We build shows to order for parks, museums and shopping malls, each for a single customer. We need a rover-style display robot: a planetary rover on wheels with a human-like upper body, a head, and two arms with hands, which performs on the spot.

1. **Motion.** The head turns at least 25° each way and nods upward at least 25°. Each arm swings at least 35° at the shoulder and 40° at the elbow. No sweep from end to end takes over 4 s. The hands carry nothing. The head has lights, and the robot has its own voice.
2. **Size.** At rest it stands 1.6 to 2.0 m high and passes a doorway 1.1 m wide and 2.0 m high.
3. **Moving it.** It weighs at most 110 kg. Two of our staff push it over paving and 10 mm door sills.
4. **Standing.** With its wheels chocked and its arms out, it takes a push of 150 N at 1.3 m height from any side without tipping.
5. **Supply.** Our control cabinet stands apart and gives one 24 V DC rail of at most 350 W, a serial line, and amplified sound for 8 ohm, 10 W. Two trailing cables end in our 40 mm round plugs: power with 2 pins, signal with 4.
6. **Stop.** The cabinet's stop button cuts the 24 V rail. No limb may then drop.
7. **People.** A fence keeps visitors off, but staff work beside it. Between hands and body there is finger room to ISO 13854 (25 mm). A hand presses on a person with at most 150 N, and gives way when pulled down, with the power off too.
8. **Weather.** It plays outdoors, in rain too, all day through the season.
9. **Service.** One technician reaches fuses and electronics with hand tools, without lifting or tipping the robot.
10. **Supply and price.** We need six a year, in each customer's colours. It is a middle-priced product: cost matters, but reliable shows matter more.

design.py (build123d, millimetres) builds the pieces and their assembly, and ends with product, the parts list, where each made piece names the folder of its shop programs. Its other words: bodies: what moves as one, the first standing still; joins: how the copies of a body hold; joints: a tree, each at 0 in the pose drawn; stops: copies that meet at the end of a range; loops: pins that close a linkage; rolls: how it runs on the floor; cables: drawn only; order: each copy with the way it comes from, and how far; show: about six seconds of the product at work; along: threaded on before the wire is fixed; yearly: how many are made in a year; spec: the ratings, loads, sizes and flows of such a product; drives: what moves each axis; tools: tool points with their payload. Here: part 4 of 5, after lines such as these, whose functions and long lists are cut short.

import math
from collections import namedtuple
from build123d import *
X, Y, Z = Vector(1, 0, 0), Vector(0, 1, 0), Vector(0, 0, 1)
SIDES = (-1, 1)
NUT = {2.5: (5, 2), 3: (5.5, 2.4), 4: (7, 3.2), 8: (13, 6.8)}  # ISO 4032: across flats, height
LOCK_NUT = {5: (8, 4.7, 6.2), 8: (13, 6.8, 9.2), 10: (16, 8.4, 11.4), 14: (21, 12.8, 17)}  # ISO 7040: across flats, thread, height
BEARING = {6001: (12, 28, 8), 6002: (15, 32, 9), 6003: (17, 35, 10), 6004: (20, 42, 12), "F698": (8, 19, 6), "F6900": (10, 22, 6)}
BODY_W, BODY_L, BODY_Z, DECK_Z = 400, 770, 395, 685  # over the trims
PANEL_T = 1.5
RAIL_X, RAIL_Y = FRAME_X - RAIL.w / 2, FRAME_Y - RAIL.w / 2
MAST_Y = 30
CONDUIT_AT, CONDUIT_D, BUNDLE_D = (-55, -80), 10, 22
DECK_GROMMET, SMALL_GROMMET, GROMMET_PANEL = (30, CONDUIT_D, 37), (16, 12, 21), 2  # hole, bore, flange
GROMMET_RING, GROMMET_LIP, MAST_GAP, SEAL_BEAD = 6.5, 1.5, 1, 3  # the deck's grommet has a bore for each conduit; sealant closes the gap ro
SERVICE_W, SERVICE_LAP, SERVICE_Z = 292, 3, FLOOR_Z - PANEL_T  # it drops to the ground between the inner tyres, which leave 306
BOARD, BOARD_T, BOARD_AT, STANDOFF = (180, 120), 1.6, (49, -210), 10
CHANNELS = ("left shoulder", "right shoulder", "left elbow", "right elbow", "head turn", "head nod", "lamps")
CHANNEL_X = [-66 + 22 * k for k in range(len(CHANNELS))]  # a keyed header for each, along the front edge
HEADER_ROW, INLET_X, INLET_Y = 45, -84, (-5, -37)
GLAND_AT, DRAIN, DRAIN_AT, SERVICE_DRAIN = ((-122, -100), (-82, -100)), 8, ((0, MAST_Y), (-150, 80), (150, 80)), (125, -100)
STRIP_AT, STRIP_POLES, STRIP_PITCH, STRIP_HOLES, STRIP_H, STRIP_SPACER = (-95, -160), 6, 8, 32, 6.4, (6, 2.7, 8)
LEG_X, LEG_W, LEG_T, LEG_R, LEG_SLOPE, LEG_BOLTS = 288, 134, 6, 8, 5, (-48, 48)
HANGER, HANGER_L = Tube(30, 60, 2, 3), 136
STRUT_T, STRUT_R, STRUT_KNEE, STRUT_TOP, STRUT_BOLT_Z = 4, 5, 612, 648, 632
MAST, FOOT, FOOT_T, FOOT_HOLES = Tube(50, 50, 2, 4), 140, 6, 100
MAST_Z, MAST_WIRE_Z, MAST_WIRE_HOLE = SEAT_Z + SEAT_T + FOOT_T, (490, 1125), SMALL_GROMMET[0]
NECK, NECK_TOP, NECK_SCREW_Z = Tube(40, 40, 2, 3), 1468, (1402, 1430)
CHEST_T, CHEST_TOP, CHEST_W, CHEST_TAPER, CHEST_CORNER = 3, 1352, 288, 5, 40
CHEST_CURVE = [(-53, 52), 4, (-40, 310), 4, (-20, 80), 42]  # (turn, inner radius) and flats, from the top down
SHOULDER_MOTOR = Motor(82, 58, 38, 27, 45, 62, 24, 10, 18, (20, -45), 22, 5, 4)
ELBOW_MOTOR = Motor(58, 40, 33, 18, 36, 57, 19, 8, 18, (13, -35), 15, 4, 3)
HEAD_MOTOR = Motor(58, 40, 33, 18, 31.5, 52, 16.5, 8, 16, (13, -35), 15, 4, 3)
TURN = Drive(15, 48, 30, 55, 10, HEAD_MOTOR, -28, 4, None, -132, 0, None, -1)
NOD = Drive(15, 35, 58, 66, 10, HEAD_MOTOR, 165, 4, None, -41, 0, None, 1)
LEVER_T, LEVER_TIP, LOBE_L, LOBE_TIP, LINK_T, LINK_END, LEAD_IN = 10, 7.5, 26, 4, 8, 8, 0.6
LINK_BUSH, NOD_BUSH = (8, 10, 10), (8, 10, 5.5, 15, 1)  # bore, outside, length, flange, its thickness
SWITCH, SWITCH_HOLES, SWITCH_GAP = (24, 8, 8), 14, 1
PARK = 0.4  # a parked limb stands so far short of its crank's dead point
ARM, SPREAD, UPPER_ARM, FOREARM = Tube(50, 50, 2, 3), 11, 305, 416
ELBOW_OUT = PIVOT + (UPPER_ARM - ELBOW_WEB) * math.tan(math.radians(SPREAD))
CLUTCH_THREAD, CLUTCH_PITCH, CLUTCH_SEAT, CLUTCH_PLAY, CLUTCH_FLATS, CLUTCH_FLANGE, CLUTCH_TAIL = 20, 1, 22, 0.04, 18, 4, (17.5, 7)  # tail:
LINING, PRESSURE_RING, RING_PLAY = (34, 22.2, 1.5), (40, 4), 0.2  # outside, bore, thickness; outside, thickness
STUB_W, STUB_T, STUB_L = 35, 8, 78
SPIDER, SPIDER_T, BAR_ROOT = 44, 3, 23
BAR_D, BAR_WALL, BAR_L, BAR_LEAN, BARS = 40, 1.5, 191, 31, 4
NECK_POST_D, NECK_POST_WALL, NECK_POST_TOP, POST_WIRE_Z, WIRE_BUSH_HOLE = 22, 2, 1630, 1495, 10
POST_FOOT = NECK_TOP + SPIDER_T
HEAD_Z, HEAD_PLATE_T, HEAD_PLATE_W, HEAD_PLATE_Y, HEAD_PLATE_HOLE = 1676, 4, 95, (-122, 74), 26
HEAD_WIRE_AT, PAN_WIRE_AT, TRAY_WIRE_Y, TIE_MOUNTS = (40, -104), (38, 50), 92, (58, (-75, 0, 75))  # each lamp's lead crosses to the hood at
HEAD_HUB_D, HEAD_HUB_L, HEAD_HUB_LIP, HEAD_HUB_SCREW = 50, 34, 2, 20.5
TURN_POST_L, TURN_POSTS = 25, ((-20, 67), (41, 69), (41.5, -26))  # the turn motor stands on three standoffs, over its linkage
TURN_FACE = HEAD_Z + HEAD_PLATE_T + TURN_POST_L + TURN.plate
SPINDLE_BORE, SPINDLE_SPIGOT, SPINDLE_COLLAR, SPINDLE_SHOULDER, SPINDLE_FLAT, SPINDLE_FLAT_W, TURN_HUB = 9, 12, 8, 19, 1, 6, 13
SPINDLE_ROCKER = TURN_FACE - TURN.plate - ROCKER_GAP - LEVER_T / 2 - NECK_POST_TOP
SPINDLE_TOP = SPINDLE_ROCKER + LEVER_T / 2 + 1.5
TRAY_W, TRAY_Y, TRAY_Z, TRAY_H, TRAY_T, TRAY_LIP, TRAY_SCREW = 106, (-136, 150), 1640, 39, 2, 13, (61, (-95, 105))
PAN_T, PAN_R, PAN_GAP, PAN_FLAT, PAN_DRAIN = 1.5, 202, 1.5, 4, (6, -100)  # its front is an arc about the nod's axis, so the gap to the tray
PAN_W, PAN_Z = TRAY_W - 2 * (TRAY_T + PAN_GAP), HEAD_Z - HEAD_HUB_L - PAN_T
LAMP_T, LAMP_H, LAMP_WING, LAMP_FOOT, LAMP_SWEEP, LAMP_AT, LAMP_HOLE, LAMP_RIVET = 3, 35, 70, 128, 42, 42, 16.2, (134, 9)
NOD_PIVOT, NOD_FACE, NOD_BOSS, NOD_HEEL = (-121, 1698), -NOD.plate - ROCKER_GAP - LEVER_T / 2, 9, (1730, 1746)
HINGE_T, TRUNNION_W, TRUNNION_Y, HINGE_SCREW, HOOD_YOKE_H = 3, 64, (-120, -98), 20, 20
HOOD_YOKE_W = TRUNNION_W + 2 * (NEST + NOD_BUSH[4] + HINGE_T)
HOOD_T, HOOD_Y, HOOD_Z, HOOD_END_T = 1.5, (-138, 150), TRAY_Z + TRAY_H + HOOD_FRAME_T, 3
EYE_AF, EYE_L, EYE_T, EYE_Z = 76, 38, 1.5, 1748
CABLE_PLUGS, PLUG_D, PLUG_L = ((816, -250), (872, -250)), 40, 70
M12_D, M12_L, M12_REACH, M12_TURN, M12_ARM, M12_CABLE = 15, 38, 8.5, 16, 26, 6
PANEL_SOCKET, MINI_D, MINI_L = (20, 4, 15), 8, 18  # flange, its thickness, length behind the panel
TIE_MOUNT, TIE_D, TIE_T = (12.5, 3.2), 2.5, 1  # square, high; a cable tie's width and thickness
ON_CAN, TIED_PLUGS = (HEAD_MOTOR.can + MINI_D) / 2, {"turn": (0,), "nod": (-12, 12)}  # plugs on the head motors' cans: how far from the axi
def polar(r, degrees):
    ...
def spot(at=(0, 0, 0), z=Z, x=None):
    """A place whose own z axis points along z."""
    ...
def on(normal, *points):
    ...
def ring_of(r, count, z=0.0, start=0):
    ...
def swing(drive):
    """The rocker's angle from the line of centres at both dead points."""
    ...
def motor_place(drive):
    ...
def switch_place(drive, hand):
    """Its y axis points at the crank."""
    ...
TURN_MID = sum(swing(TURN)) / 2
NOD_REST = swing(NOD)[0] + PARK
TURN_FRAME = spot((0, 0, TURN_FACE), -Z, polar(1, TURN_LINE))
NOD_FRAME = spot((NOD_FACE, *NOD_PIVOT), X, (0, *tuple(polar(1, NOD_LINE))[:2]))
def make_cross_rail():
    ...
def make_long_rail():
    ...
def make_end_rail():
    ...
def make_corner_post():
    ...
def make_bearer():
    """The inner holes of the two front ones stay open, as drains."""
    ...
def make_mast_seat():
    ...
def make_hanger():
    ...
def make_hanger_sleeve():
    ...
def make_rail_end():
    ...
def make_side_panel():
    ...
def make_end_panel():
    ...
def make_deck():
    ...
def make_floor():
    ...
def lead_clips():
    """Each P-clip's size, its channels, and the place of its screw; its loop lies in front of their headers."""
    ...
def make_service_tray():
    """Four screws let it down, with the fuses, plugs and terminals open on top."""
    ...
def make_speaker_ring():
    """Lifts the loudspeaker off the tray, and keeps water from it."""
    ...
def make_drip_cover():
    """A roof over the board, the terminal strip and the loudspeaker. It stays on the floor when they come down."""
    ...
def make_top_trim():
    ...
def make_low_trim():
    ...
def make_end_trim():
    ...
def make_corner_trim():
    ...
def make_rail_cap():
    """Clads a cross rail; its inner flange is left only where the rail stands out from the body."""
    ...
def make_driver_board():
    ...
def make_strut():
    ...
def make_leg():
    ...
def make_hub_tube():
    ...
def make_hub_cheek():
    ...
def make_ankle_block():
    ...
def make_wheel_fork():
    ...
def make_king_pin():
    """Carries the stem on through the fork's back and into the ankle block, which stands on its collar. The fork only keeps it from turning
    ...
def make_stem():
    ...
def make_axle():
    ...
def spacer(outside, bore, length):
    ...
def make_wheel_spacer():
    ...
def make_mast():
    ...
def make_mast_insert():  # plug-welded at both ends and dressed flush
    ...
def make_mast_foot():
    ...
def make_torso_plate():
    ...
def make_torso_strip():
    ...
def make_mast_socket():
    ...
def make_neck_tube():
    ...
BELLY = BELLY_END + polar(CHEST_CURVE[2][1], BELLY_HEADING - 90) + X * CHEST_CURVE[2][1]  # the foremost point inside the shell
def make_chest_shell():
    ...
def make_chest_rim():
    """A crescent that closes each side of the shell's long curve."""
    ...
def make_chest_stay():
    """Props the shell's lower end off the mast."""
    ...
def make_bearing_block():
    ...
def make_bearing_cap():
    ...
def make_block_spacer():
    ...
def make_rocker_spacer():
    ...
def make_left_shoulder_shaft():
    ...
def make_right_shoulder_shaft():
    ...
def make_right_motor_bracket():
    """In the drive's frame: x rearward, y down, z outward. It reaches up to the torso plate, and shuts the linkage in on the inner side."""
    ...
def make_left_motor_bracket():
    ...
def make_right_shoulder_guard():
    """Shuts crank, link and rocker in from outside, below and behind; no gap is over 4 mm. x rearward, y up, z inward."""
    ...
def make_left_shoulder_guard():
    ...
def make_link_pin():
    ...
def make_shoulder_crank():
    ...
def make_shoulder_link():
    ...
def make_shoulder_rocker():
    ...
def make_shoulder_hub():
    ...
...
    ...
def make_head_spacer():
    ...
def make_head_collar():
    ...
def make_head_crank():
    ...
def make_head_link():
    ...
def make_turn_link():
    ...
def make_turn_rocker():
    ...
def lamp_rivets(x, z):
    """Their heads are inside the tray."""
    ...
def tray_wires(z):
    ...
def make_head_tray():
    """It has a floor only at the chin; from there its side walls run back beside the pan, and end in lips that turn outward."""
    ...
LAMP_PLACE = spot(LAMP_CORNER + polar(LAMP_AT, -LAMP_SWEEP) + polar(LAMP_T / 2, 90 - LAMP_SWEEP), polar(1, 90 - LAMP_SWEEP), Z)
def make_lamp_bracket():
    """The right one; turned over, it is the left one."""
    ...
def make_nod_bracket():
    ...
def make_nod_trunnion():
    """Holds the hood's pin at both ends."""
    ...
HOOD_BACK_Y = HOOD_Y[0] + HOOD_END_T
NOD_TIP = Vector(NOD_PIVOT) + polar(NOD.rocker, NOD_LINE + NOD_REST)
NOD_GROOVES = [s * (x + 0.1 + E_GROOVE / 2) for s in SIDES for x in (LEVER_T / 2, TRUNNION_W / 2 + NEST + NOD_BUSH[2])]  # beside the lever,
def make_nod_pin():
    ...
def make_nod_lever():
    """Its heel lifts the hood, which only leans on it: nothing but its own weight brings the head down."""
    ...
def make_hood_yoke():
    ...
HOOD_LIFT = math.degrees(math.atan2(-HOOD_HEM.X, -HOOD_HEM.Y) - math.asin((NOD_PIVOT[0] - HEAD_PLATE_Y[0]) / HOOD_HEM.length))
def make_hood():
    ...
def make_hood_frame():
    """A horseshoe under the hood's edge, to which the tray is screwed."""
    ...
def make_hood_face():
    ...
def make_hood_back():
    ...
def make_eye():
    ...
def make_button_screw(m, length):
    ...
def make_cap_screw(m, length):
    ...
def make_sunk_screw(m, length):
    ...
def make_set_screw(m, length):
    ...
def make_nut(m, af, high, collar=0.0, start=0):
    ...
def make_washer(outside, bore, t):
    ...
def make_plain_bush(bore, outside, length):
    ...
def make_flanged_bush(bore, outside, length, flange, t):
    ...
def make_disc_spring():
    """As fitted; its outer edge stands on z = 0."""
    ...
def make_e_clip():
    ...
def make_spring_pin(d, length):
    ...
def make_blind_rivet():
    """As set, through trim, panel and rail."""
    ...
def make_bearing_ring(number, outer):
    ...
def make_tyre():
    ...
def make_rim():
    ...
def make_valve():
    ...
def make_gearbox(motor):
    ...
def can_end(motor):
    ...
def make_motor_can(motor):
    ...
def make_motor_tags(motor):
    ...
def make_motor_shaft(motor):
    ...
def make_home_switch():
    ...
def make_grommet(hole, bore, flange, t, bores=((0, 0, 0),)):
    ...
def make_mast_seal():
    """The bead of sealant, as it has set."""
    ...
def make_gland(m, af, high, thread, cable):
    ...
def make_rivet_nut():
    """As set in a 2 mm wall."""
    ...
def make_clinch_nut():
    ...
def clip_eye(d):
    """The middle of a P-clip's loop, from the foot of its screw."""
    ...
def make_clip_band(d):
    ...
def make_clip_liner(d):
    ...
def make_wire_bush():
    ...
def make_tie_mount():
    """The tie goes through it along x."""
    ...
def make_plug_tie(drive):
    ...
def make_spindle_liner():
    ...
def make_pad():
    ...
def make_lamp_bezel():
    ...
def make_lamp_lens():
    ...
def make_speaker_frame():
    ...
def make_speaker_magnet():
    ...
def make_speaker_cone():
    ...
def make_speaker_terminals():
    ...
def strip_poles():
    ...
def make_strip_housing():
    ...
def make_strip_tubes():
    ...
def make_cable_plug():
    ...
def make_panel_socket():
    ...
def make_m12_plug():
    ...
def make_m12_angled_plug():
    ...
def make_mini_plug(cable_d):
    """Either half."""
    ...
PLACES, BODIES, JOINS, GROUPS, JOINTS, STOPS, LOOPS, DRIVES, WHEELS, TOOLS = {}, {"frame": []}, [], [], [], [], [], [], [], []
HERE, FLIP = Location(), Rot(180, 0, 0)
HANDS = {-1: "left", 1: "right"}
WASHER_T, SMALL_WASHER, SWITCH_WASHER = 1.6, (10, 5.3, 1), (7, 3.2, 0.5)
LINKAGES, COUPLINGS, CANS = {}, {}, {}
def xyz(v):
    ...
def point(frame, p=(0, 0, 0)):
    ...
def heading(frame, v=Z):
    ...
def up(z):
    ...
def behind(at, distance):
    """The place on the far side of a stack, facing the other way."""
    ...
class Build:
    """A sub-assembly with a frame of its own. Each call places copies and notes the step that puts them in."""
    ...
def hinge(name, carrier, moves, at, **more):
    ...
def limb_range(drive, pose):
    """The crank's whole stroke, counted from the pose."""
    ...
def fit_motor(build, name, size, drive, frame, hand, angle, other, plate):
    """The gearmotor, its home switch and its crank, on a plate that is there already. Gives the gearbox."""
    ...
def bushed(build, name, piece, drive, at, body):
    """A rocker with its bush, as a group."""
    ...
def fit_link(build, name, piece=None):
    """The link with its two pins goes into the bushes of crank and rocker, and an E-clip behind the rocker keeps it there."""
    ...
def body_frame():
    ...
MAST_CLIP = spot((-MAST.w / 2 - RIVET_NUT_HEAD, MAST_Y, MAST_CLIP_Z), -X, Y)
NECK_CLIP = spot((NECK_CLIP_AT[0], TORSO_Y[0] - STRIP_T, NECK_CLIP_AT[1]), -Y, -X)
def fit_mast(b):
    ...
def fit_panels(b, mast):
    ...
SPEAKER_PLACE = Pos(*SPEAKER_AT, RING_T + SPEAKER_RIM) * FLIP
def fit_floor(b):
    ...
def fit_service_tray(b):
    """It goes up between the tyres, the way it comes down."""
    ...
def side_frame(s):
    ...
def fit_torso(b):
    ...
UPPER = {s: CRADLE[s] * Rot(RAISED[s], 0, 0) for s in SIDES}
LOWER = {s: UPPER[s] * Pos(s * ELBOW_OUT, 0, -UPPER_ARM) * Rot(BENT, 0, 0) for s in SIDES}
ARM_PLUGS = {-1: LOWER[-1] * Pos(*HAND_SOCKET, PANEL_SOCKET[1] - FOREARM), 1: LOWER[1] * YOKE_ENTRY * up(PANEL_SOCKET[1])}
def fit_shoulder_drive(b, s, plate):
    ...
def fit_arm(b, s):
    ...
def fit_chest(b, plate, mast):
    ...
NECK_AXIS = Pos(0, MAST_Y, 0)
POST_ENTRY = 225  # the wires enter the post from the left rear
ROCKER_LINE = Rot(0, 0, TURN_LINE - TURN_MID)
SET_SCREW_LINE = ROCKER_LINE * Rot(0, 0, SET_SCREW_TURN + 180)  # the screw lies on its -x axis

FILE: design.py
def fit_crown(b):
    crown = Build("crown", frame=NECK_AXIS)
    spider = crown.put("Spider", up(NECK_TOP))
    crown.put("Neck stub", Pos(0, (NECK.h - STUB_T) / 2 - NECK.wall, NECK_TOP), -Z, weld=[spider])
    post = crown.put("Neck post", up(POST_FOOT) * Rot(0, 0, POST_ENTRY), weld=[spider])
    spindle = crown.put("Spindle", up(NECK_POST_TOP) * SET_SCREW_LINE, weld=[post])
    for arm in SPIDER_ARMS:
        foot = up(NECK_TOP) * arm * SPIDER_ARM * up(SPIDER_T)
        crown.put("Bar cap", foot * up(BAR_L), weld=[crown.put("Neck bar", foot, weld=[spider])])
    crown.put("Spindle liner", up(NECK_POST_TOP - SPINDLE_SPIGOT - 2), travel=90, glue=[spindle])
    crown.put("Wire bush", Rot(0, 0, POST_ENTRY) * spot((NECK_POST_D / 2, 0, POST_WIRE_Z), X), press=[post])
    b.mount(crown, Z, 100)
    b.fit("Screw M6x10", on(Y, *[(0, MAST_Y + NECK.h / 2, z) for z in NECK_SCREW_Z]))


LAMP_BRACKETS = {s: up(TRAY_Z + LAMP_H / 2) * Rot(0, 90 - 90 * s, 0) for s in SIDES}


def can_top(frame, drive):
    """The middle of a head motor's can, with x upward and z toward its tags."""
    motor = frame * motor_place(drive)
    return spot(point(motor, can_end(drive.motor) + X * drive.motor.can_l / 2), -heading(motor, X), Z)


PLUG_MOUNT = TURN_FRAME * motor_place(TURN) * Pos(-10, -10, -HEAD_MOTOR.height) * FLIP * Rot(0, 0, -90)  # on the turn motor's gearbox
LEAD_MOUNTS = {s: [Pos(s * TIE_MOUNTS[0], y, HOOD_Z) for y in TIE_MOUNTS[1]] for s in SIDES}


def turn_drive():
    """Built upside down on the bench; its rocker hangs on the link until the spindle takes it."""
    d = Build("head turn drive", "head", NECK_AXIS)
    plate = d.put("Turn motor plate")
    d.fit("Long standoff", [behind(at, TURN.plate) for at in turn_posts(TURN_FACE)])
    d.fit("Screw M4x10", turn_posts(TURN_FACE))
    gearbox = fit_motor(d, "head turn", "Head", TURN, TURN_FRAME, 1, TURN_MID, "frame", plate)
    d.mount(bushed(d, "head turn", "Turn rocker", TURN, up(NECK_POST_TOP + SPINDLE_ROCKER) * ROCKER_LINE, "frame"), -Z, 30)
    fit_link(d, "head turn", "Turn link")
    d.put("Tie mount", PLUG_MOUNT, travel=20, glue=[gearbox])
    return d


def fit_nod_drive(h):
    """Gives the lever, on whose heel the hood leans."""
    top, axis = HEAD_Z + HEAD_PLATE_T, spot((0, *NOD_PIVOT), X)
    bracket = h.put("Nod bracket")
    h.put("Nod trunnion")
    h.fit("Screw M4x8", foot_screws(top + NOD.plate) + trunnion_screws(top + HINGE_T))
    fit_motor(h, "head nod", "Head", NOD, NOD_FRAME, 1, NOD_REST, "nod lever", bracket)
    lever = Build("nod lever", "nod lever", NECK_AXIS)
    heel = lever.put("Nod lever")
    for p in (Vector(NOD_PIVOT), NOD_TIP):
        lever.put("Link bush", spot((-LEVER_T / 2, p.X, p.Y), X), travel=20, press=[heel])
    yoke = Build("hood yoke", "hood", NECK_AXIS * spot((0, *NOD_PIVOT), Y, X))
    legs = yoke.put("Hood yoke")
    for s in SIDES:
        yoke.put("Nod bush", spot((s * (HOOD_YOKE_W / 2 - HINGE_T), 0, 0), -X * s), travel=15, press=[legs])
    h.mount(lever, Z, 30)
    h.mount(yoke, -Y, 30)
    pin = h.put("Nod pin", axis, travel=90)
    for x in NOD_GROOVES:
        h.e_clip(axis * up(x), Z if abs(x) > LEVER_T else Y, pin)
    fit_link(h, "head nod")
    return heel


def fit_head_core(b):
    """Gives its plate and the nod lever."""
    h, foot, width, top = Build("head core", "head", NECK_AXIS), HEAD_Z - HEAD_HUB_L, BEARING[6002][2], HEAD_Z + HEAD_PLATE_T
    hub = h.put("Head hub", up(foot))
    h.bearing(6002, up(foot + HEAD_HUB_LIP), Z, "frame", hub)
    h.put("Head spacer", up(foot + HEAD_HUB_LIP + width), body="frame")
    h.bearing(6002, up(HEAD_Z - width), Z, "frame", hub)
    plate = h.put("Head plate")
    for at in both_sides(*HEAD_WIRE_AT, top):
        h.put("Wire bush", Pos(at), travel=20, press=[plate])
    h.fit("Countersunk screw M4x12", hub_screws(top))
    heel = fit_nod_drive(h)
    h.put("Head collar", up(HEAD_Z), body="frame")
    h.mount(turn_drive(), Vector(1, 0, 4).normalized(), 80)
    h.fit("Screw M4x10", [behind(at, 0) for at in turn_posts(HEAD_Z)])
    pan = Build("neck pan", "head", NECK_AXIS)
    floor = pan.put("Neck pan")
    for s in SIDES:
        pan.put("Neck cheek", spot((s * (PAN_W - PAN_T) / 2, 0, 0), X), X * s, weld=[floor])
    for at in on(-Z, *both_sides(*PAN_WIRE_AT, PAN_Z)):
        pan.put("Wire bush", at, travel=20, press=[floor])
    h.mount(pan, Vector(0, 1, -10).normalized(), 120)
    h.fit("Screw M4x8", pan_screws(PAN_Z))
    b.mount(h, Z, 80)
    b.put("Set screw M5x6", NECK_AXIS * up(NECK_POST_TOP + SPINDLE_ROCKER) * SET_SCREW_LINE * spot((SPINDLE_FLAT - BEARING[6002][0] / 2 - 6, 0, 0), -X), travel=15)
    hinge("head turn", "frame", "head", NECK_AXIS * up(HEAD_Z), range=limb_range(TURN, TURN_MID - swing(TURN)[0]))
    core_ = b.within("head", NECK_AXIS)  # the plugs are tied on top of the motors
    for drive, can in (("turn", can_top(TURN_FRAME, TURN)), ("nod", can_top(NOD_FRAME, NOD))):
        plugs = [core_.coupling(f"head {drive} {part}", kind, point(can, polar(ON_CAN, a)), heading(can), Z)[0] for (part, kind), a in zip((("motor", "Two-pin"), ("switch", "Three-pin")), TIED_PLUGS[drive])]
        band = core_.place(f"{drive.capitalize()} plug tie", can * up(1))
        core_.steps.append({"put": [band], "in_place": "tied"})
        JOINS.extend([band, other, "tie"] for other in (CANS[f"head {drive}"], *plugs))
    core_.coupling("head turn switch", "Three-pin", point(PLUG_MOUNT, (0, -MINI_L / 2, TIE_MOUNT[1] + MINI_D / 2 + 0.1)), heading(PLUG_MOUNT, Y), Z)
    return plate, heel


def fit_head(b):
    plate, heel = fit_head_core(b)
    hood = Build("hood", "hood", NECK_AXIS)
    shell = hood.put("Hood")
    back = hood.put("Hood back", spot((0, HOOD_BACK_Y, 0), -Y, X), weld=[shell])
    hood.put("Eye", spot((0, HOOD_Y[1] + EYE_L, EYE_Z), -Y, X), Y, weld=[hood.put("Hood face", spot((0, HOOD_Y[1], 0), -Y, X), Y, weld=[shell])])
    frame = hood.put("Hood frame", way=-Z, weld=[shell])
    for s in SIDES:
        for at in LEAD_MOUNTS[s]:  # in through the hood's open underside
            mount = hood.place("Tie mount", at)
            hood.steps.append({"put": [mount], "path": [[0, 0, 3], [-s * 30, 0, 0], [0, 0, -30]]})
            JOINS.append([mount, frame, "glue"])
    b.mount(hood, Z, 110)
    shell_ = b.within("hood", NECK_AXIS)
    shell_.fit("Countersunk screw M4x6", on(-Y, *[(s * HINGE_SCREW, HOOD_Y[0], NOD_PIVOT[1]) for s in SIDES]))
    tray = Build("head tray", "hood", NECK_AXIS)
    walls = tray.put("Head tray", up(TRAY_Z))
    for at in tray_wires(TRAY_Z + LAMP_H / 2):
        tray.put("Wire bush", at, travel=20, press=[walls])
    for s, at in LAMP_BRACKETS.items():
        lamp = Build(f"{HANDS[s]} lamp", "hood", NECK_AXIS * at)
        lamp.put("Lamp bracket")
        lamp.unit([(part, LAMP_PLACE, None) for part in ("Lamp body", "Lamp lens")], heading(LAMP_PLACE))
        lamp.put("Lamp nut", behind(LAMP_PLACE, LAMP_T), travel=20)
        tray.mount(lamp, X * s, 30)
        tray.fit("Blind rivet", lamp_rivets(s * (TRAY_W / 2 - TRAY_T), TRAY_Z + LAMP_H / 2), 15)
    b.mount(tray, Y, 300)
    shell_.fit("Screw M4x6", tray_screws(TRAY_Z + TRAY_H - TRAY_T))
    axis = NECK_AXIS * spot((0, *NOD_PIVOT), X)
    hinge("head nod", "head", "nod lever", axis, range=limb_range(NOD, PARK))
    hinge("hood lift", "nod lever", "hood", axis, range=[0, round(HOOD_LIFT, 2)])
    STOPS.extend({"joint": "hood lift", "at": at, "between": [back, other]} for at, other in ((0, heel), (round(HOOD_LIFT, 2), plate)))


def fit_couplings(b):
    """The plugs that hang in the open, under the chest and the head."""
    b.coupling("right shoulder motor", "Line", (78, 20, 1170), (42, 6, 82), -Y)
    b.coupling("right shoulder switch", "Three-pin", (118, 0, 1200), (-12, -6, 36), -Y)
    b.coupling("left shoulder motor", "Line", (-68, 16, 1172), (-4, 10, 82), -Y)
    b.coupling("left shoulder switch", "Three-pin", (-58, -12, 1192), (0, -8, 36), -Y)
    for s in SIDES:
        b.coupling(f"{HANDS[s]} lamp", "Two-pin", (s * 21, MAST_Y + 23, 1575), (s * 12, 17, 50), Vector(s, 1, 0).normalized())


def robot():
    b = Build("robot")
    b.mount(body_frame(), Z, 100)
    mast = fit_mast(b)
    fit_panels(b, mast)
    fit_floor(b)
    for s in SIDES:
        b.mount(side_frame(s), -Z, 300)
        b.bolts("Screw M8x45", "Lock nut M8", [spot((s * LEG_X + x, j * (RAIL_Y + HANGER.w / 2), STRUT_BOLT_Z), Y * j) for j in SIDES for x in LEG_BOLTS], HANGER.w + STRUT_T, 55)
    fit_service_tray(b)
    plate = fit_torso(b)
    for s in SIDES:
        fit_shoulder_drive(b, s, plate)
    fit_chest(b, plate, mast)
    for s in SIDES:
        fit_arm(b, s)
    fit_crown(b)
    fit_head(b)
    fit_couplings(b)
    for piece, at in zip(("Signal plug", "Power plug"), CABLE_PLUGS):
        b.put(piece, spot((*at, PLUG_D / 2), -Y))
    return b


ROBOT = robot()


# ---------------------------------------------------------------- wiring; a way is a list of (body, point)
STEEL_CONDUIT, BLACK_CABLE, PALE_WIRE = "stainless steel", "black rubber", "light grey plastic"
TRAILING_D, TRUNK_D, BRANCH_D, LEAD_D, CORE_D, SIGNAL_D, LAMP_WIRE_D, SLEEVE_OD = 10, 5.2, 3.6, {"Shoulder": 4.4, "Elbow": 3, "Head": 3}, 1.4, 3, 2, 12
TERMINAL_PITCH, TERMINAL_UP, HEADER_UP = 5, 4, 17
CABLES = []


def way(body, *points, frame=HERE):
    return [(body, point(frame, p)) for p in points]


def beside(stops, k, count, r):
    """The way of one of several wires that lie side by side, r from the middle."""
    runs = [(b[1] - a[1]).normalized() for a, b in zip([stops[0], *stops], [*stops[1:], stops[-1]])]
    across, shifted = Vector(1, 2, 3), []
    for (body, p), run in zip(stops, runs):
        across = (across - run * across.dot(run)).normalized()
        turn = polar(r, 360 * k / count)
        shifted.append((body, p + across * turn.X + run.cross(across) * turn.Y))
    return shifted


def cable(d, finish, stops):
    chords = [(b[1] - a[1]) for a, b in zip(stops, stops[1:])]
    runs = [chords[0], *[a / a.dot(a) + b / b.dot(b) for a, b in zip(chords, chords[1:])], chords[-1]]
    CABLES.append({"d": d, "finish": finish, "through": [[body, xyz(p), xyz(run.normalized())] for (body, p), run in zip(stops, runs)]})


def tie(body, finish, at, r):
    cable(TIE_D, finish, way(body, *[polar(r, a) for a in range(0, 360, 44)], frame=at))


def strap(body, at, r, top):
    """A cable tie round a post of radius r, and over what lies on its x side; top: the tie's points there. Drawn as a cord."""
    cable(TIE_D, BLACK_CABLE, way(body, *[polar(r + TIE_D / 2, a) for a in range(180, 301, 30)], *top, *[polar(r + TIE_D / 2, a) for a in range(60, 180, 29)], frame=at))


def mount_tie(body, at, d):
    """A cable tie from a tie mount over a lead or a plug that lies on it, along y. Drawn as a cord."""
    middle, foot, r = TIE_MOUNT[1] + d / 2, 0.3 * TIE_MOUNT[0] + TIE_D / 2, (d + TIE_D) / 2
    cable(TIE_D, BLACK_CABLE, way(body, (foot, 0, TIE_MOUNT[1] - 0.8), *[(p.X, 0, middle + p.Y) for p in (polar(r, a) for a in (35, 90, 145))], (-foot, 0, TIE_MOUNT[1] - 0.8), frame=at))


ON_BOARD = Pos(*BOARD_AT, SERVICE_Z + STANDOFF + BOARD_T)


def header_way(name, beside_=(0, 0)):
    """Out of a keyed plug on the driver board, and from under the roof down to a P-clip on the tray, so that no pull reaches the crimps. beside_: its place in the clip."""
    d, _, screw = next(clip for clip in lead_clips() if name in clip[1])
    plug, eye = point(ON_BOARD, (CHANNEL_X[CHANNELS.index(name)], HEADER_ROW, 0)), screw + clip_eye(d) + Vector(beside_[0], 0, SERVICE_Z + beside_[1])
    arch = [plug + Vector((eye.X - plug.X) * k, y, z) for k, y, z in ((0, 0, HEADER_UP), (0, 0, 22), (0.15, 7, 35), (0.3, 19, 37), (0.55, 31, 25), (0.85, 38, 7))]
    return way("frame", *arch, *[eye + Vector(0, y, z) for y, z in ((-7, 0.5), (0, 0), (7, 0.5), (21, 16), (23, 55))])


def through(name):
    body, at = COUPLINGS[name]
    return way(body, *[Z * z for z in (-MINI_L - 2, -MINI_L, 0, MINI_L, MINI_L + 2)], frame=at)


def wire_motor(name, finish, before, after, fork_at):
    """A two-core lead through its plug to the side of the can's end; from there the cores are soldered to the tags, and sleeved."""
    linkage = LINKAGES[name]
    motor = linkage.drive.motor
    end = linkage.frame * motor_place(linkage.drive) * Pos(can_end(motor) - X * 5)
    fork_ = way(linkage.carrier, (0, *fork_at), frame=end)
    cable(LEAD_D[linkage.size], finish, before + through(f"{name} motor") + after + fork_)
    for pole in SIDES:
        cable(CORE_D, finish, fork_ + way(linkage.carrier, (0, pole * motor.can / 3, math.copysign(6, fork_at[1])), (0, pole * motor.can / 3, 0), frame=end))


def wire_switch(name, finish, before, after, end):
    """The three-core lead of a home switch, through its plug to one end of the switch."""
    linkage = LINKAGES[name]
    entry = way(linkage.carrier, *[(end * (SWITCH[0] / 2 + x), 0, SWITCH[2] / 2) for x in (4, 0)], frame=linkage.frame * switch_place(linkage.drive, linkage.hand))
    cable(SIGNAL_D, finish, before + through(f"{name} switch") + after + entry)


def wire_supply():
    poles = [Vector(STRIP_AT) + Z * (SERVICE_Z + STRIP_SPACER[2]) + Vector(p) for p in strip_poles()]
    ends = [way("frame", (INLET_X - 28, y + 8, 30), (INLET_X - 26, y + 1, 14), (INLET_X - 13, y, TERMINAL_UP), (INLET_X, y, TERMINAL_UP), frame=ON_BOARD)
            for row in INLET_Y for y in (row + TERMINAL_PITCH / 2, row - TERMINAL_PITCH / 2)]
    ends += [way("frame", (x, -40, -24), (x, -31, -21.3), frame=up(SERVICE_Z) * SPEAKER_PLACE) for x in (3, -3)]
    for k, (pole, end) in enumerate(zip(poles[::-1], ends)):
        gland = Vector(GLAND_AT[k < 2]) + Z * SERVICE_Z
        cable(3 if k < 2 else 1.6, BLACK_CABLE, way("frame", gland + Z * 12, gland + Z * 20, (gland + pole) / 2 + Vector(0, 16, 28), pole + Vector(0, 27, 8), pole + Y * 14, pole + Y * 4))
        cable(3 if k < 2 else 1.6, BLACK_CABLE, way("frame", pole - Y * 4, pole - Y * 14, pole + Vector(3, -25, 10)) + end)
    r = TRAILING_D / 2
    lie = [(-205, -175, 275), (-185, -210, 175), (-125, -205, 62), (-10, -228, r), (240, -245, r), (478, -268, r), (598, -330, r), (690, -440, r), (790, -475, r)]
    for k, ((x, y), (px, py)) in enumerate(zip(GLAND_AT, CABLE_PLUGS)):
        cable(TRAILING_D, BLACK_CABLE, way("frame", (x, y, SERVICE_Z + 14), (x, y, BODY_Z - 24), (x, y, BODY_Z - 32), (x - 20, y - 22, BODY_Z - 75), *[Vector(p) + Vector(9, -12, 0) * k for p in lie],
                                           (px, py - PLUG_L - 70, 14), (px, py - PLUG_L - 5, PLUG_D / 2), (px, py - 22, PLUG_D / 2)))
    cable(2.5, "white plastic", way("frame", (55, -224, 2), (55, -228, 10), (55, -239, 13), (55, -250, 10), (55, -254, 2)))


JUNCTION = Vector(-43, -62, 1082)  # where the conduits are taped together


def slack(k):
    """A loop in the body, long enough to lower the service tray to the ground."""
    return way("frame", (115, -120, 540), (130, -200, 635), (60, -290, 650), (-55, -280, 640), (-120, -190, 600), (-115, -110, 545), frame=up(-7 * k))


def riser(k):
    """One of the three conduits from its clip inside the body up to the junction."""
    (x, y), eye = CONDUIT_AT, point(MAST_CLIP, clip_eye(BUNDLE_D))
    stations = (eye - Z * 20, eye, eye + Z * 14, (x, y, DECK_Z - 22), (x, y, DECK_Z - 5), (x, y, DECK_Z + 10), (-59, -80, 777), (-52, -74, 895), (-46, -68, 995), JUNCTION)
    return way("frame", *[Vector(p) + polar(GROMMET_RING if n > 2 else 5.8, 120 * k + 90) for n, p in enumerate(stations)])


def feed(k):
    """From the board to the lower end of a conduit."""
    mouth = riser(k)[0][1]
    return slack(k) + way("frame", mouth + Vector(-40, -50, -36), mouth + Vector(-8, -10, -40), mouth - Z * 16)


def wire_elbow(s):
    side = HANDS[s]
    name, arm, lower, plug, rise = f"{side} elbow", f"{side} forearm", LOWER[s], ARM_PLUGS[s], riser((3 - s) // 2)
    start, fork_ = JUNCTION + Vector(s * 16, 30, -6), way(arm, (-33, 6, -40), frame=lower)
    if s > 0:
        loop = way("frame", start, (-16, -28, 991), (18, -14, 896), (81, 23, 852), (131, 64, 866), (164, 120, 906)) + way(arm, (-118, 8, -32), (-112, 56, -48), (-87, 68, -76), frame=lower)  # it ends lower on the elbow, out of the fork's sweep
        end = way(arm, *[(M12_ARM + x, 0, M12_TURN) for x in (18, 0, -10)], frame=plug)
        inside = way(arm, (0, 0, -PANEL_SOCKET[1] - PANEL_SOCKET[2]), (0, 0, -26), frame=plug)
    else:
        hook = (-262, 80, 920)
        loop = way("frame", start, (-68, -34, 945), (-98, -26, 850), (-150, -4, 826)) + way("left upper arm", (-214, 40, 880), hook)
        loop += way(arm, (-294, 130, 860), (-306, 185, 755), (-318, 245, 706), (-328, 300, 738), (-334, 335, 778))
        end = way(arm, *[(0, 0, M12_L + z) for z in (14, 0, -10)], frame=plug)
        inside = way(arm, (0, 0, -PANEL_SOCKET[1] - PANEL_SOCKET[2]), (0, 0, -28), frame=plug) + way(arm, (46, 21, -48), (24, 11, -57), (3, 2, -38), (0, 0, -8), (0, 0, 14), frame=lower * up(-FOREARM))
        inside += way(arm, (-8, 8, -220), (-19, 17.5, -155), (-19.5, 17.5, -110), (-19.5, 17.5, -66), (-25, 14, -52), frame=lower)
        cable(2.5, BLACK_CABLE, way("left upper arm", *[(x - ELBOW_OUT, y, z - UPPER_ARM) for x, y, z in ((56, 38, 44), (66, 30, 60), (79, 2, 48), (80, -28, 10))], frame=UPPER[s]) + way("left upper arm", hook))
    over = way("frame", *[rise[-1][1] + (start - rise[-1][1]) * k + Z * 17 for k in (0.25, 0.75)])
    for conduit in (rise, loop + end[:2]):
        cable(CONDUIT_D, STEEL_CONDUIT, conduit)
    for sleeve in (way("frame", rise[-1][1] - Z * 15) + rise[-1:] + over + way("frame", start, start - Z * 15), end):  # glued heat-shrink shuts the conduits' ends, and binds them to the plugs
        cable(SLEEVE_OD, BLACK_CABLE, sleeve)
    cable(TRUNK_D, BLACK_CABLE, header_way(name, (s * 2.5, 0)) + feed((3 - s) // 2) + rise + over + loop + end)
    cable(BRANCH_D, BLACK_CABLE, inside + fork_)
    wire_motor(name, BLACK_CABLE, fork_ + way(arm, (-37, 4, -24), (-42, -3, -8), (-43, -15, -8), frame=lower), way(arm, (-20, -17.5, -66), (-19.5, -17.5, -100), (-19.5, -17, -132), frame=lower), (10, -15))
    wire_switch(name, BLACK_CABLE, fork_ + way(arm, (-42, 4, -28), (-40, 16, -16), (-30, 24, -14), frame=lower), way(arm, (28, 27, -22), frame=lower), 1)


def wire_shoulder(s):
    name, y, (low, high) = f"{HANDS[s]} shoulder", MAST_Y - MAST.h / 2, MAST_WIRE_Z
    trunk = slack(3 + (s > 0)) + way("frame", (-55, -75, low - 12), *[(0, *p) for p in ((y - 40, low - 4), (y - 8, low), (y + 8, low + 1), (MAST_Y, low + 30), (MAST_Y, low + 90), (MAST_Y, high - 90), (MAST_Y, high - 30), (y + 8, high - 1), (y - 8, high))])
    to_motor, to_switch = ([(12, -20, 1110), (28, -16, 1080), (42, 4, 1084)], [(30, -14, 1122), (79, -4, 1112), (122, 4, 1142)]) if s > 0 else ([(-16, -20, 1108), (-40, -12, 1092), (-58, 6, 1106)], [(-25, -16, 1118), (-50, -8, 1135)])

    def round_drive(*points):
        return way("frame", *[(x, s * down, z) for x, down, z in points], frame=LINKAGES[name].frame)

    wire_motor(name, PALE_WIRE, header_way(name, (s * 2.6, 0)) + beside(trunk, 1 + s, 4, 2.7) + way("frame", *to_motor), round_drive((2, 50, 4), (-22, 52, -4), (-40, 44, -11)), (s * 26, 12))
    wire_switch(name, PALE_WIRE, header_way(name, (0, s * 3.2)) + beside(trunk, 2 + s, 4, 3.6) + way("frame", *to_switch),
                round_drive((75, 42, -12), (90, 38, -36), (90, 24, -42), (88, 0, -42), (80, -28, -42), (64, -40, -30), (54, -41, -10), (54.8, -40.5, 1), (56.8, -39.5, 7.5)), -s)


LAMP_TIE_Z = 1535
SPARE_LOOPS = {-1: [(82, 1256), (96, 1205), (66, 1157), (28, 1128), (2, 1140), (27, 1177), (66, 1215), (66, 1262)],  # across and up the chest
               1: [(20, 1279), (-40, 1224), (-28, 1160), (2, 1126), (30, 1142), (46, 1180), (76, 1218), (73, 1262)]}


def on_chest(x, z, lift):
    """A point so far over the chest shell's long curve."""
    r = CHEST_CURVE[2][1]
    return x, BELLY.X - r + math.sqrt((r + CHEST_T + lift) ** 2 - (z - BELLY.Y) ** 2), z


def wire_lamp(s, mouth):
    """Its spare length hangs over the chest. Then it is tied to the post, where the head's turn hardly moves it, and keeps well inside the crown.
    It enters the pan, not the lamp, and reaches the lamp by the nod's axis."""
    def mirrored(body, *points):
        return way(body, *[(s * x, y, z) for x, y, z in points], frame=NECK_AXIS)

    (x, y), (bush_x, bush_y), (ledge, stations), lie = PAN_WIRE_AT, HEAD_WIRE_AT, TIE_MOUNTS, HOOD_Z + TIE_MOUNT[1] + LAMP_WIRE_D / 2
    bundle = way("frame", (-22, 52, 1514), (-30, 72, 1502), (-22, 99, 1464), (0, 104, 1425), (30, 107, 1371), on_chest(52, 1312, 5.5))
    spare = way("frame", (-22, 6, 1499), (-18.5 + s, 24, 1510)) + beside(bundle, s + 1, 4, 1.5)
    spare += way("frame", *[on_chest(*p, LAMP_WIRE_D + s * 0.8) for p in SPARE_LOOPS[s]]) + beside(bundle, s + 2, 4, 1.5)[::-1]
    post = mirrored("frame", *[polar((NECK_POST_D + LAMP_WIRE_D) / 2 + out, 62) + Z * (LAMP_TIE_Z + z) for out, z in ((1, -8), (0.1, 0), (1, 6))])
    pan = mirrored("head", (x - 2, y - 3, PAN_Z - 16), (x, y, PAN_Z - 2), (x, y - 1, PAN_Z + 7), (x + 1, y - 14, PAN_Z + 17), (bush_x, bush_y + 18, PAN_Z + 17), (bush_x, bush_y + 1, HEAD_Z - 6), (bush_x, bush_y, HEAD_Z + 6), (43, -110, 1694))
    hood = mirrored("hood", (51, -115, 1698), (57, -107, 1694), *[(ledge, y, lie) for y in (-92, *stations, 92)], (50, 108, 1688), (41, 109, 1674), (40, 97, 1661), (51, TRAY_WIRE_Y - 0.5, TRAY_Z + LAMP_H / 2), (60, 98, TRAY_Z + LAMP_H / 2))
    lamp = way("hood", (0, 0, -28), (0, 0, -20), frame=NECK_AXIS * LAMP_BRACKETS[s] * LAMP_PLACE)
    cable(LAMP_WIRE_D, PALE_WIRE, mouth + spare + post + through(f"{HANDS[s]} lamp") + pan + hood + lamp)
    for at in LEAD_MOUNTS[s]:
        mount_tie("hood", NECK_AXIS * at, LAMP_WIRE_D)

def wire_head():
    entry, top = NECK_AXIS * Rot(0, 0, POST_ENTRY) * up(POST_WIRE_Z), NECK_POST_TOP + SPINDLE_TOP
    clipped = [point(NECK_CLIP, clip_eye(CONDUIT_D)) + Vector(0, y, z) for y, z in ((0, -14), (-0.3, 6), (-4, 40))]
    mouth = way("frame", (57, 11, -30), (44, 3, -12), frame=entry)
    climb = riser(0) + way("frame", (-28, -68, 1168), *clipped, (-29, -53, 1410)) + mouth
    cable(CONDUIT_D, STEEL_CONDUIT, climb)
    cable(SLEEVE_OD, BLACK_CABLE, mouth)
    cable(30, BLACK_CABLE, way("frame", JUNCTION + Vector(0, 5, -14), JUNCTION + Vector(0, 5, 10)))
    cable(TRUNK_D, BLACK_CABLE, header_way("head nod") + feed(0) + climb)
    for name in ("head turn", "lamps"):  # the same cable ends in three plugs
        cable(BRANCH_D, BLACK_CABLE, header_way(name)[:7])
    trunk = mouth[1:] + way("frame", (28, 0, -3), (14, 0, -0.5), (5, 0, 1), (-2, 0, 11), frame=entry) + way("frame", *[(0, 0, z) for z in (POST_WIRE_Z + 30, NECK_POST_TOP - 45, NECK_POST_TOP - 18, top, top + 10)], frame=NECK_AXIS)

    def in_head(*points):
        return way("head", *points, frame=NECK_AXIS)

    turn, nod = in_head((2, 0, 1726), (4, 0, 1738)), in_head((-2, -1, 1730), (-5, -6, 1743), (-14, -16, 1750), (-26, -21, 1745))
    for k, branch in enumerate((turn, nod)):  # they rise straight past both linkages, and stay above the motors
        cable(BRANCH_D, BLACK_CABLE, beside(trunk, k, 2, BRANCH_D / 2) + branch)
    wire_motor("head turn", BLACK_CABLE, turn[-1:] + in_head((5, 4, 1750), (9, 15, 1760), (18, 23, 1758), (23.5, 17, 1748)), in_head((33, -38, 1744)), (0, -12))
    wire_switch("head turn", BLACK_CABLE, turn[-1:] + in_head((10, 3, 1747)), in_head((3, 60, 1749), (-12, 66, 1742), (-29, 62, 1724), (-33, 59, 1709), (-24, 59.5, 1701.5)), 1)
    wire_motor("head nod", BLACK_CABLE, nod[-1:] + in_head((-33, -17, 1738)), in_head((-33, 36, 1734), (-22, 41, 1729)), (0, 12))
    wire_switch("head nod", BLACK_CABLE, nod[-1:] + in_head((-28, -17, 1738)), in_head((-22, 36, 1737), (-12, 35, 1738), (-9, 18, 1736), (-9, -6, 1733), (-6, -19, 1727)), 1)
    mount_tie("head", NECK_AXIS * PLUG_MOUNT, MINI_D)
    tie("head", BLACK_CABLE, NECK_AXIS * Pos(TURN_POSTS[0][0] - 1, TURN_POSTS[0][1] - 2.5, 1701), 8)
    for s in SIDES:
        wire_lamp(s, mouth[1:])
    strap("frame", NECK_AXIS * up(LAMP_TIE_Z) * Rot(0, 0, 90), NECK_POST_D / 2, [polar(NECK_POST_D / 2 + LAMP_WIRE_D + TIE_D / 2, a) for a in (-30, 0, 30)])


wire_supply()
wire_head()
for side_ in SIDES:
    wire_shoulder(side_)
    wire_elbow(side_)
tie("right forearm", BLACK_CABLE, ARM_PLUGS[1] * spot((M12_ARM - 4, 0, M12_TURN + 5.7), X), 13)


def copies(name, shape):
    return [at * shape for at in PLACES[name]]


if __name__ == "__main__":
    assembly = Compound(children=[
        *copies("Long rail", make_long_rail()),  # Long rail
        *copies("Bearer", make_bearer()),  # Bearer
        *copies("Mast seat", make_mast_seat()),  # Mast seat
        *copies("Corner post", make_corner_post()),  # Corner post
        *copies("End rail", make_end_rail()),  # End rail
        *copies("Cross rail", make_cross_rail()),  # Cross rail
        *copies("Hanger", make_hanger()),  # Hanger
        *copies("Hanger sleeve", make_hanger_sleeve()),  # Hanger sleeve
        *copies("Rail end", make_rail_end()),  # Rail end
        *copies("Rivet nut", make_rivet_nut()),  # Rivet nut
        *copies("Mast foot", make_mast_foot()),  # Mast foot
        *copies("Mast", make_mast()),  # Mast
        *copies("Mast insert", make_mast_insert()),  # Mast insert
        *copies("Cap screw M10x25", make_cap_screw(10, 25)),  # Cap screw M10x25
        *copies("Lock nut M10", make_nut(10, *LOCK_NUT[10])),  # Lock nut M10
        *copies("Clip 22 band", make_clip_band(BUNDLE_D)),  # Clip 22 band
        *copies("Clip 22 liner", make_clip_liner(BUNDLE_D)),  # Clip 22 liner
        *copies("Screw M4x12", make_button_screw(4, 12)),  # Screw M4x12
        *copies("Deck", make_deck()),  # Deck
        *copies("Mast seal", make_mast_seal()),  # Mast seal
        *copies("Deck grommet", make_grommet(*DECK_GROMMET, PANEL_T, ring_of(GROMMET_RING, 3, start=90))),  # Deck grommet
        *copies("Small grommet", make_grommet(*SMALL_GROMMET, GROMMET_PANEL)),  # Small grommet
        *copies("Side panel", make_side_panel()),  # Side panel
        *copies("End panel", make_end_panel()),  # End panel
        *copies("Top trim", make_top_trim()),  # Top trim
        *copies("Low trim", make_low_trim()),  # Low trim
        *copies("End trim", make_end_trim()),  # End trim
        *copies("Corner trim", make_corner_trim()),  # Corner trim
        *copies("Rail cap", make_rail_cap()),  # Rail cap
        *copies("Blind rivet", make_blind_rivet()),  # Blind rivet
        *copies("Floor", make_floor()),  # Floor
        *copies("Service tray", make_service_tray()),  # Service tray
        *copies("Clip 5 band", make_clip_band(5)),  # Clip 5 band
        *copies("Clip 5 liner", make_clip_liner(5)),  # Clip 5 liner
        *copies("Standoff", make_nut(3, 5.5, STANDOFF, start=30)),  # Standoff
        *copies("Board post", make_nut(3, 5.5, STANDOFF, start=30)),  # Board post
        *copies("Screw M3x6", make_button_screw(3, 6)),  # Screw M3x6
        *copies("Driver board", make_driver_board()),  # Driver board
        *copies("Speaker ring", make_speaker_ring()),  # Speaker ring
        *copies("Speaker frame", make_speaker_frame()),  # Speaker frame
        *copies("Speaker magnet", make_speaker_magnet()),  # Speaker magnet
        *copies("Speaker cone", make_speaker_cone()),  # Speaker cone
        *copies("Speaker terminals", make_speaker_terminals()),  # Speaker terminals
        *copies("Screw M3x12", make_button_screw(3, 12)),  # Screw M3x12
        *copies("Nut M3", make_nut(3, *NUT[3])),  # Nut M3
        *copies("Terminal strip housing", make_strip_housing()),  # Terminal strip housing
        *copies("Terminal strip tubes", make_strip_tubes()),  # Terminal strip tubes
        *copies("Strip spacer", spacer(*STRIP_SPACER)),  # Strip spacer
        *copies("Cap screw M2.5x20", make_cap_screw(2.5, 20)),  # Cap screw M2.5x20
        *copies("Nut M2.5", make_nut(2.5, *NUT[2.5])),  # Nut M2.5
        *copies("Cable gland", make_gland(20, 25, 27, 8, 10.4)),  # Cable gland
        *copies("Gland nut", make_nut(20, 26, 6)),  # Gland nut
        *copies("Drip cover", make_drip_cover()),  # Drip cover
        *copies("Strut", make_strut()),  # Strut
        *copies("Hub tube", make_hub_tube()),  # Hub tube
        *copies("Leg", make_leg()),  # Leg
        *copies("Hub cheek", make_hub_cheek()),  # Hub cheek
        *copies("Cap screw M8x150", make_cap_screw(8, 150)),  # Cap screw M8x150
        *copies("Nut M8", make_nut(8, *NUT[8])),  # Nut M8
        *copies("Ankle block", make_ankle_block()),  # Ankle block
        *copies("Washer M8", make_washer(16, 8.4, WASHER_T)),  # Washer M8
        *copies("Screw M8x16", make_button_screw(8, 16)),  # Screw M8x16
        *copies("Wheel fork", make_wheel_fork()),  # Wheel fork
        *copies("Stem", make_stem()),  # Stem
        *copies("Axle", make_axle()),  # Axle
        *copies("King pin", make_king_pin()),  # King pin
        *copies("Rim", make_rim()),  # Rim
        *copies("Tyre", make_tyre()),  # Tyre
        *copies("Valve", make_valve()),  # Valve
        *copies("Bearing 6003 inner ring", make_bearing_ring(6003, outer=False)),  # Bearing 6003 inner ring
        *copies("Bearing 6003 outer ring", make_bearing_ring(6003, outer=True)),  # Bearing 6003 outer ring
        *copies("Wheel spacer", make_wheel_spacer()),  # Wheel spacer
        *copies("Lock nut M14", make_nut(14, *LOCK_NUT[14])),  # Lock nut M14
        *copies("Screw M8x45", make_button_screw(8, 45)),  # Screw M8x45
        *copies("Lock nut M8", make_nut(8, *LOCK_NUT[8])),  # Lock nut M8
        *copies("Torso plate", make_torso_plate()),  # Torso plate
        *copies("Torso strip", make_torso_strip()),  # Torso strip
        *copies("Mast socket", make_mast_socket()),  # Mast socket
        *copies("Neck tube", make_neck_tube()),  # Neck tube
        *copies("Clip 10 band", make_clip_band(CONDUIT_D)),  # Clip 10 band
        *copies("Clip 10 liner", make_clip_liner(CONDUIT_D)),  # Clip 10 liner
        *copies("Screw M4x6", make_button_screw(4, 6)),  # Screw M4x6
        *copies("Bearing block", make_bearing_block()),  # Bearing block
        *copies("Bearing 6004 inner ring", make_bearing_ring(6004, outer=False)),  # Bearing 6004 inner ring
        *copies("Bearing 6004 outer ring", make_bearing_ring(6004, outer=True)),  # Bearing 6004 outer ring
        *copies("Block spacer", make_block_spacer()),  # Block spacer
        *copies("Bearing cap", make_bearing_cap()),  # Bearing cap
        *copies("Screw M4x10", make_button_screw(4, 10)),  # Screw M4x10
        *copies("Left shoulder shaft", make_left_shoulder_shaft()),  # Left shoulder shaft
        *copies("Rocker spacer", make_rocker_spacer()),  # Rocker spacer
        *copies("Left motor bracket", make_left_motor_bracket()),  # Left motor bracket
        *copies("Bearing F6900 inner ring", make_bearing_ring("F6900", outer=False)),  # Bearing F6900 inner ring
        *copies("Bearing F6900 outer ring", make_bearing_ring("F6900", outer=True)),  # Bearing F6900 outer ring
        *copies("Shoulder motor gearbox", make_gearbox(SHOULDER_MOTOR)),  # Shoulder motor gearbox
        *copies("Shoulder motor can", make_motor_can(SHOULDER_MOTOR)),  # Shoulder motor can
        *copies("Shoulder motor tags", make_motor_tags(SHOULDER_MOTOR)),  # Shoulder motor tags
        *copies("Shoulder motor shaft", make_motor_shaft(SHOULDER_MOTOR)),  # Shoulder motor shaft
        *copies("Screw M5x10", make_button_screw(5, 10)),  # Screw M5x10
        *copies("Countersunk screw M5x12", make_sunk_screw(5, 12)),  # Countersunk screw M5x12
        *copies("Home switch", make_home_switch()),  # Home switch
        *copies("Washer M3", make_washer(*SWITCH_WASHER)),  # Washer M3
        *copies("Cap screw M3x12", make_cap_screw(3, 12)),  # Cap screw M3x12
        *copies("Shoulder crank", make_shoulder_crank()),  # Shoulder crank
        *copies("Shoulder rocker", make_shoulder_rocker()),  # Shoulder rocker
        *copies("Shoulder link", make_shoulder_link()),  # Shoulder link
        *copies("Link bush", make_plain_bush(*LINK_BUSH)),  # Link bush
        *copies("Link pin", make_link_pin()),  # Link pin
        *copies("E-clip 6", make_e_clip()),  # E-clip 6
        *copies("Screw M6x16", make_button_screw(6, 16)),  # Screw M6x16
        *copies("Spring pin 5x28", make_spring_pin(5, 28)),  # Spring pin 5x28
        *copies("Left shoulder guard", make_left_shoulder_guard()),  # Left shoulder guard
        *copies("Right shoulder guard", make_right_shoulder_guard()),  # Right shoulder guard
        *copies("Shoulder hub", make_shoulder_hub()),  # Shoulder hub
        *copies("Spring pin 6x40", make_spring_pin(6, 40)),  # Spring pin 6x40
        *copies("Spring pin 6x30", make_spring_pin(6, 30)),  # Spring pin 6x30
        *copies("Screw M8x20", make_button_screw(8, 20)),  # Screw M8x20
        *copies("Right shoulder shaft", make_right_shoulder_shaft()),  # Right shoulder shaft
        *copies("Right motor bracket", make_right_motor_bracket()),  # Right motor bracket
        *copies("Rubber pad", make_pad()),  # Rubber pad
        *copies("Chest shell", make_chest_shell()),  # Chest shell
        *copies("Chest rim", make_chest_rim()),  # Chest rim
        *copies("Chest stay", make_chest_stay()),  # Chest stay
        *copies("Screw M4x8", make_button_screw(4, 8)),  # Screw M4x8
        *copies("Upper arm", make_upper_arm()),  # Upper arm
        *copies("Arm saddle", make_arm_saddle()),  # Arm saddle
        *copies("Arm lug", make_arm_lug()),  # Arm lug
        *copies("Screw M5x8", make_button_screw(5, 8)),  # Screw M5x8
        *copies("Elbow fork", make_elbow_fork()),  # Elbow fork
        *copies("Left elbow yoke", make_left_elbow_yoke()),  # Left elbow yoke
        *copies("Right elbow yoke", make_right_elbow_yoke()),  # Right elbow yoke
        *copies("Elbow cheek", make_elbow_cheek()),  # Elbow cheek
        *copies("Forearm", make_forearm()),  # Forearm
        *copies("Wrist plate", make_wrist_plate()),  # Wrist plate
        *copies("Elbow motor plate", make_elbow_motor_plate()),  # Elbow motor plate
        *copies("Bearing F698 inner ring", make_bearing_ring("F698", outer=False)),  # Bearing F698 inner ring
        *copies("Bearing F698 outer ring", make_bearing_ring("F698", outer=True)),  # Bearing F698 outer ring
        *copies("Elbow motor gearbox", make_gearbox(ELBOW_MOTOR)),  # Elbow motor gearbox
        *copies("Elbow motor can", make_motor_can(ELBOW_MOTOR)),  # Elbow motor can
        *copies("Elbow motor tags", make_motor_tags(ELBOW_MOTOR)),  # Elbow motor tags
        *copies("Elbow motor shaft", make_motor_shaft(ELBOW_MOTOR)),  # Elbow motor shaft
        *copies("Countersunk screw M4x8", make_sunk_screw(4, 8)),  # Countersunk screw M4x8
        *copies("Elbow crank", make_elbow_crank()),  # Elbow crank
        *copies("Spring pin 3x20", make_spring_pin(3, 20)),  # Spring pin 3x20
        *copies("Set screw M5x6", make_set_screw(5, 6)),  # Set screw M5x6
        *copies("Elbow rocker", make_elbow_rocker()),  # Elbow rocker
        *copies("Clutch hub", make_clutch_hub()),  # Clutch hub
        *copies("Clutch lining", make_washer(*LINING)),  # Clutch lining
        *copies("Pressure ring", make_pressure_ring()),  # Pressure ring
        *copies("Disc spring", make_disc_spring()),  # Disc spring
        *copies("Thin nut M20x1", make_nut(CLUTCH_THREAD, 30, 10)),  # Thin nut M20x1
        *copies("Elbow link", make_elbow_link()),  # Elbow link
        *copies("Elbow boss", make_elbow_boss()),  # Elbow boss
        *copies("Bearing 6001 inner ring", make_bearing_ring(6001, outer=False)),  # Bearing 6001 inner ring
        *copies("Bearing 6001 outer ring", make_bearing_ring(6001, outer=True)),  # Bearing 6001 outer ring
        *copies("Elbow cover", make_elbow_cover()),  # Elbow cover
        *copies("Elbow hatch", make_elbow_hatch()),  # Elbow hatch
        *copies("Elbow shim", make_elbow_shim()),  # Elbow shim
        *copies("Left hand plate", make_left_hand_plate()),  # Left hand plate
        *copies("Clinch nut", make_clinch_nut()),  # Clinch nut
        *copies("Panel socket", make_panel_socket()),  # Panel socket
        *copies("Panel socket nut", make_nut(16, 19, 3)),  # Panel socket nut
        *copies("Palm", make_palm()),  # Palm
        *copies("Finger", make_finger()),  # Finger
        *copies("Finger skin", make_finger_skin()),  # Finger skin
        *copies("Finger link", make_finger_link()),  # Finger link
        *copies("Knuckle", make_knuckle()),  # Knuckle
        *copies("Countersunk screw M5x35", make_sunk_screw(5, 35)),  # Countersunk screw M5x35
        *copies("Screw M5x30", make_button_screw(5, 30)),  # Screw M5x30
        *copies("Washer M5", make_washer(*SMALL_WASHER)),  # Washer M5
        *copies("Lock nut M5", make_nut(5, *LOCK_NUT[5])),  # Lock nut M5
        *copies("Countersunk screw M4x12", make_sunk_screw(4, 12)),  # Countersunk screw M4x12
        *copies("Nut M4", make_nut(4, *NUT[4])),  # Nut M4
        *copies("Elbow pin", make_elbow_pin()),  # Elbow pin
        *copies("Elbow cap", make_elbow_cap()),  # Elbow cap
        *copies("Large washer M6", make_washer(18, 6.4, WASHER_T)),  # Large washer M6
        *copies("Screw M6x12", make_button_screw(6, 12)),  # Screw M6x12
        *copies("Spring pin 4x20", make_spring_pin(4, 20)),  # Spring pin 4x20
        *copies("Shoulder wrap", make_shoulder_wrap()),  # Shoulder wrap
        *copies("Shoulder floor", make_shoulder_floor()),  # Shoulder floor
        *copies("Shoulder cheek", make_shoulder_cheek()),  # Shoulder cheek
        *copies("Spring pin 5x12", make_spring_pin(5, 12)),  # Spring pin 5x12
        *copies("Screw M8x12", make_button_screw(8, 12)),  # Screw M8x12
        *copies("Right hand plate", make_right_hand_plate()),  # Right hand plate
        *copies("Spider", make_spider()),  # Spider
        *copies("Neck stub", make_neck_stub()),  # Neck stub
        *copies("Neck post", make_neck_post()),  # Neck post
        *copies("Spindle", make_spindle()),  # Spindle
        *copies("Neck bar", make_neck_bar()),  # Neck bar
        *copies("Bar cap", make_bar_cap()),  # Bar cap
        *copies("Spindle liner", make_spindle_liner()),  # Spindle liner
        *copies("Wire bush", make_wire_bush()),  # Wire bush
        *copies("Screw M6x10", make_button_screw(6, 10)),  # Screw M6x10
        *copies("Head hub", make_head_hub()),  # Head hub
        *copies("Bearing 6002 inner ring", make_bearing_ring(6002, outer=False)),  # Bearing 6002 inner ring
        *copies("Bearing 6002 outer ring", make_bearing_ring(6002, outer=True)),  # Bearing 6002 outer ring
        *copies("Head spacer", make_head_spacer()),  # Head spacer
        *copies("Head plate", make_head_plate()),  # Head plate
        *copies("Head motor gearbox", make_gearbox(HEAD_MOTOR)),  # Head motor gearbox
        *copies("Head motor can", make_motor_can(HEAD_MOTOR)),  # Head motor can
        *copies("Head motor tags", make_motor_tags(HEAD_MOTOR)),  # Head motor tags
        *copies("Head motor shaft", make_motor_shaft(HEAD_MOTOR)),  # Head motor shaft
        *copies("Head crank", make_head_crank()),  # Head crank
        *copies("Head tray", make_head_tray()),  # Head tray
        *copies("Lamp bracket", make_lamp_bracket()),  # Lamp bracket
        *copies("Lamp body", make_lamp_bezel()),  # Lamp body
        *copies("Lamp lens", make_lamp_lens()),  # Lamp lens
        *copies("Lamp nut", make_nut(16, 19, 2.5)),  # Lamp nut
        *copies("Head collar", make_head_collar()),  # Head collar
        *copies("Turn rocker", make_turn_rocker()),  # Turn rocker
        *copies("Head link", make_head_link()),  # Head link
        *copies("Turn link", make_turn_link()),  # Turn link
        *copies("Turn motor plate", make_turn_motor_plate()),  # Turn motor plate
        *copies("Long standoff", make_nut(4, 7, TURN_POST_L)),  # Long standoff
        *copies("Neck pan", make_neck_pan()),  # Neck pan
        *copies("Neck cheek", make_neck_cheek()),  # Neck cheek
        *copies("Tie mount", make_tie_mount()),  # Tie mount
        *copies("Turn plug tie", make_plug_tie("turn")),  # Turn plug tie
        *copies("Nod plug tie", make_plug_tie("nod")),  # Nod plug tie
        *copies("Hood frame", make_hood_frame()),  # Hood frame
        *copies("Nod bracket", make_nod_bracket()),  # Nod bracket
        *copies("Nod trunnion", make_nod_trunnion()),  # Nod trunnion
        *copies("Nod lever", make_nod_lever()),  # Nod lever
        *copies("Hood yoke", make_hood_yoke()),  # Hood yoke
        *copies("Nod bush", make_flanged_bush(*NOD_BUSH)),  # Nod bush
        *copies("Nod pin", make_nod_pin()),  # Nod pin
        *copies("Hood", make_hood()),  # Hood
        *copies("Hood back", make_hood_back()),  # Hood back
        *copies("Hood face", make_hood_face()),  # Hood face
        *copies("Eye", make_eye()),  # Eye
        *copies("Countersunk screw M4x6", make_sunk_screw(4, 6)),  # Countersunk screw M4x6
        *copies("Elbow plug", make_m12_angled_plug()),  # Elbow plug
        *copies("Wrist plug", make_m12_plug()),  # Wrist plug
        *copies("Line plug", make_mini_plug(4.6)),  # Line plug
        *copies("Line socket", make_mini_plug(4.6)),  # Line socket
        *copies("Two-pin plug", make_mini_plug(3.2)),  # Two-pin plug
        *copies("Two-pin socket", make_mini_plug(3.2)),  # Two-pin socket
        *copies("Three-pin plug", make_mini_plug(3.2)),  # Three-pin plug
        *copies("Three-pin socket", make_mini_plug(3.2)),  # Three-pin socket
        *copies("Signal plug", make_cable_plug()),  # Signal plug
        *copies("Power plug", make_cable_plug()),  # Power plug
    ])

STEEL, STRONG, SHEET, SHAFT, BRIGHT = "mild steel S235", "structural steel S355", "steel DC01", "steel C45", "free-cutting steel 11SMnPb30"
PLATE_AL, SHEET_AL, TRIM_AL = "aluminium 6061-T6", "aluminium 5052-H32", "aluminium 6063-T6"
BLACK, WHITE, ORANGE, ALUMINIUM, ZINC = "black paint", "white paint", "#e04a1c paint", "aluminium", "zinc steel"
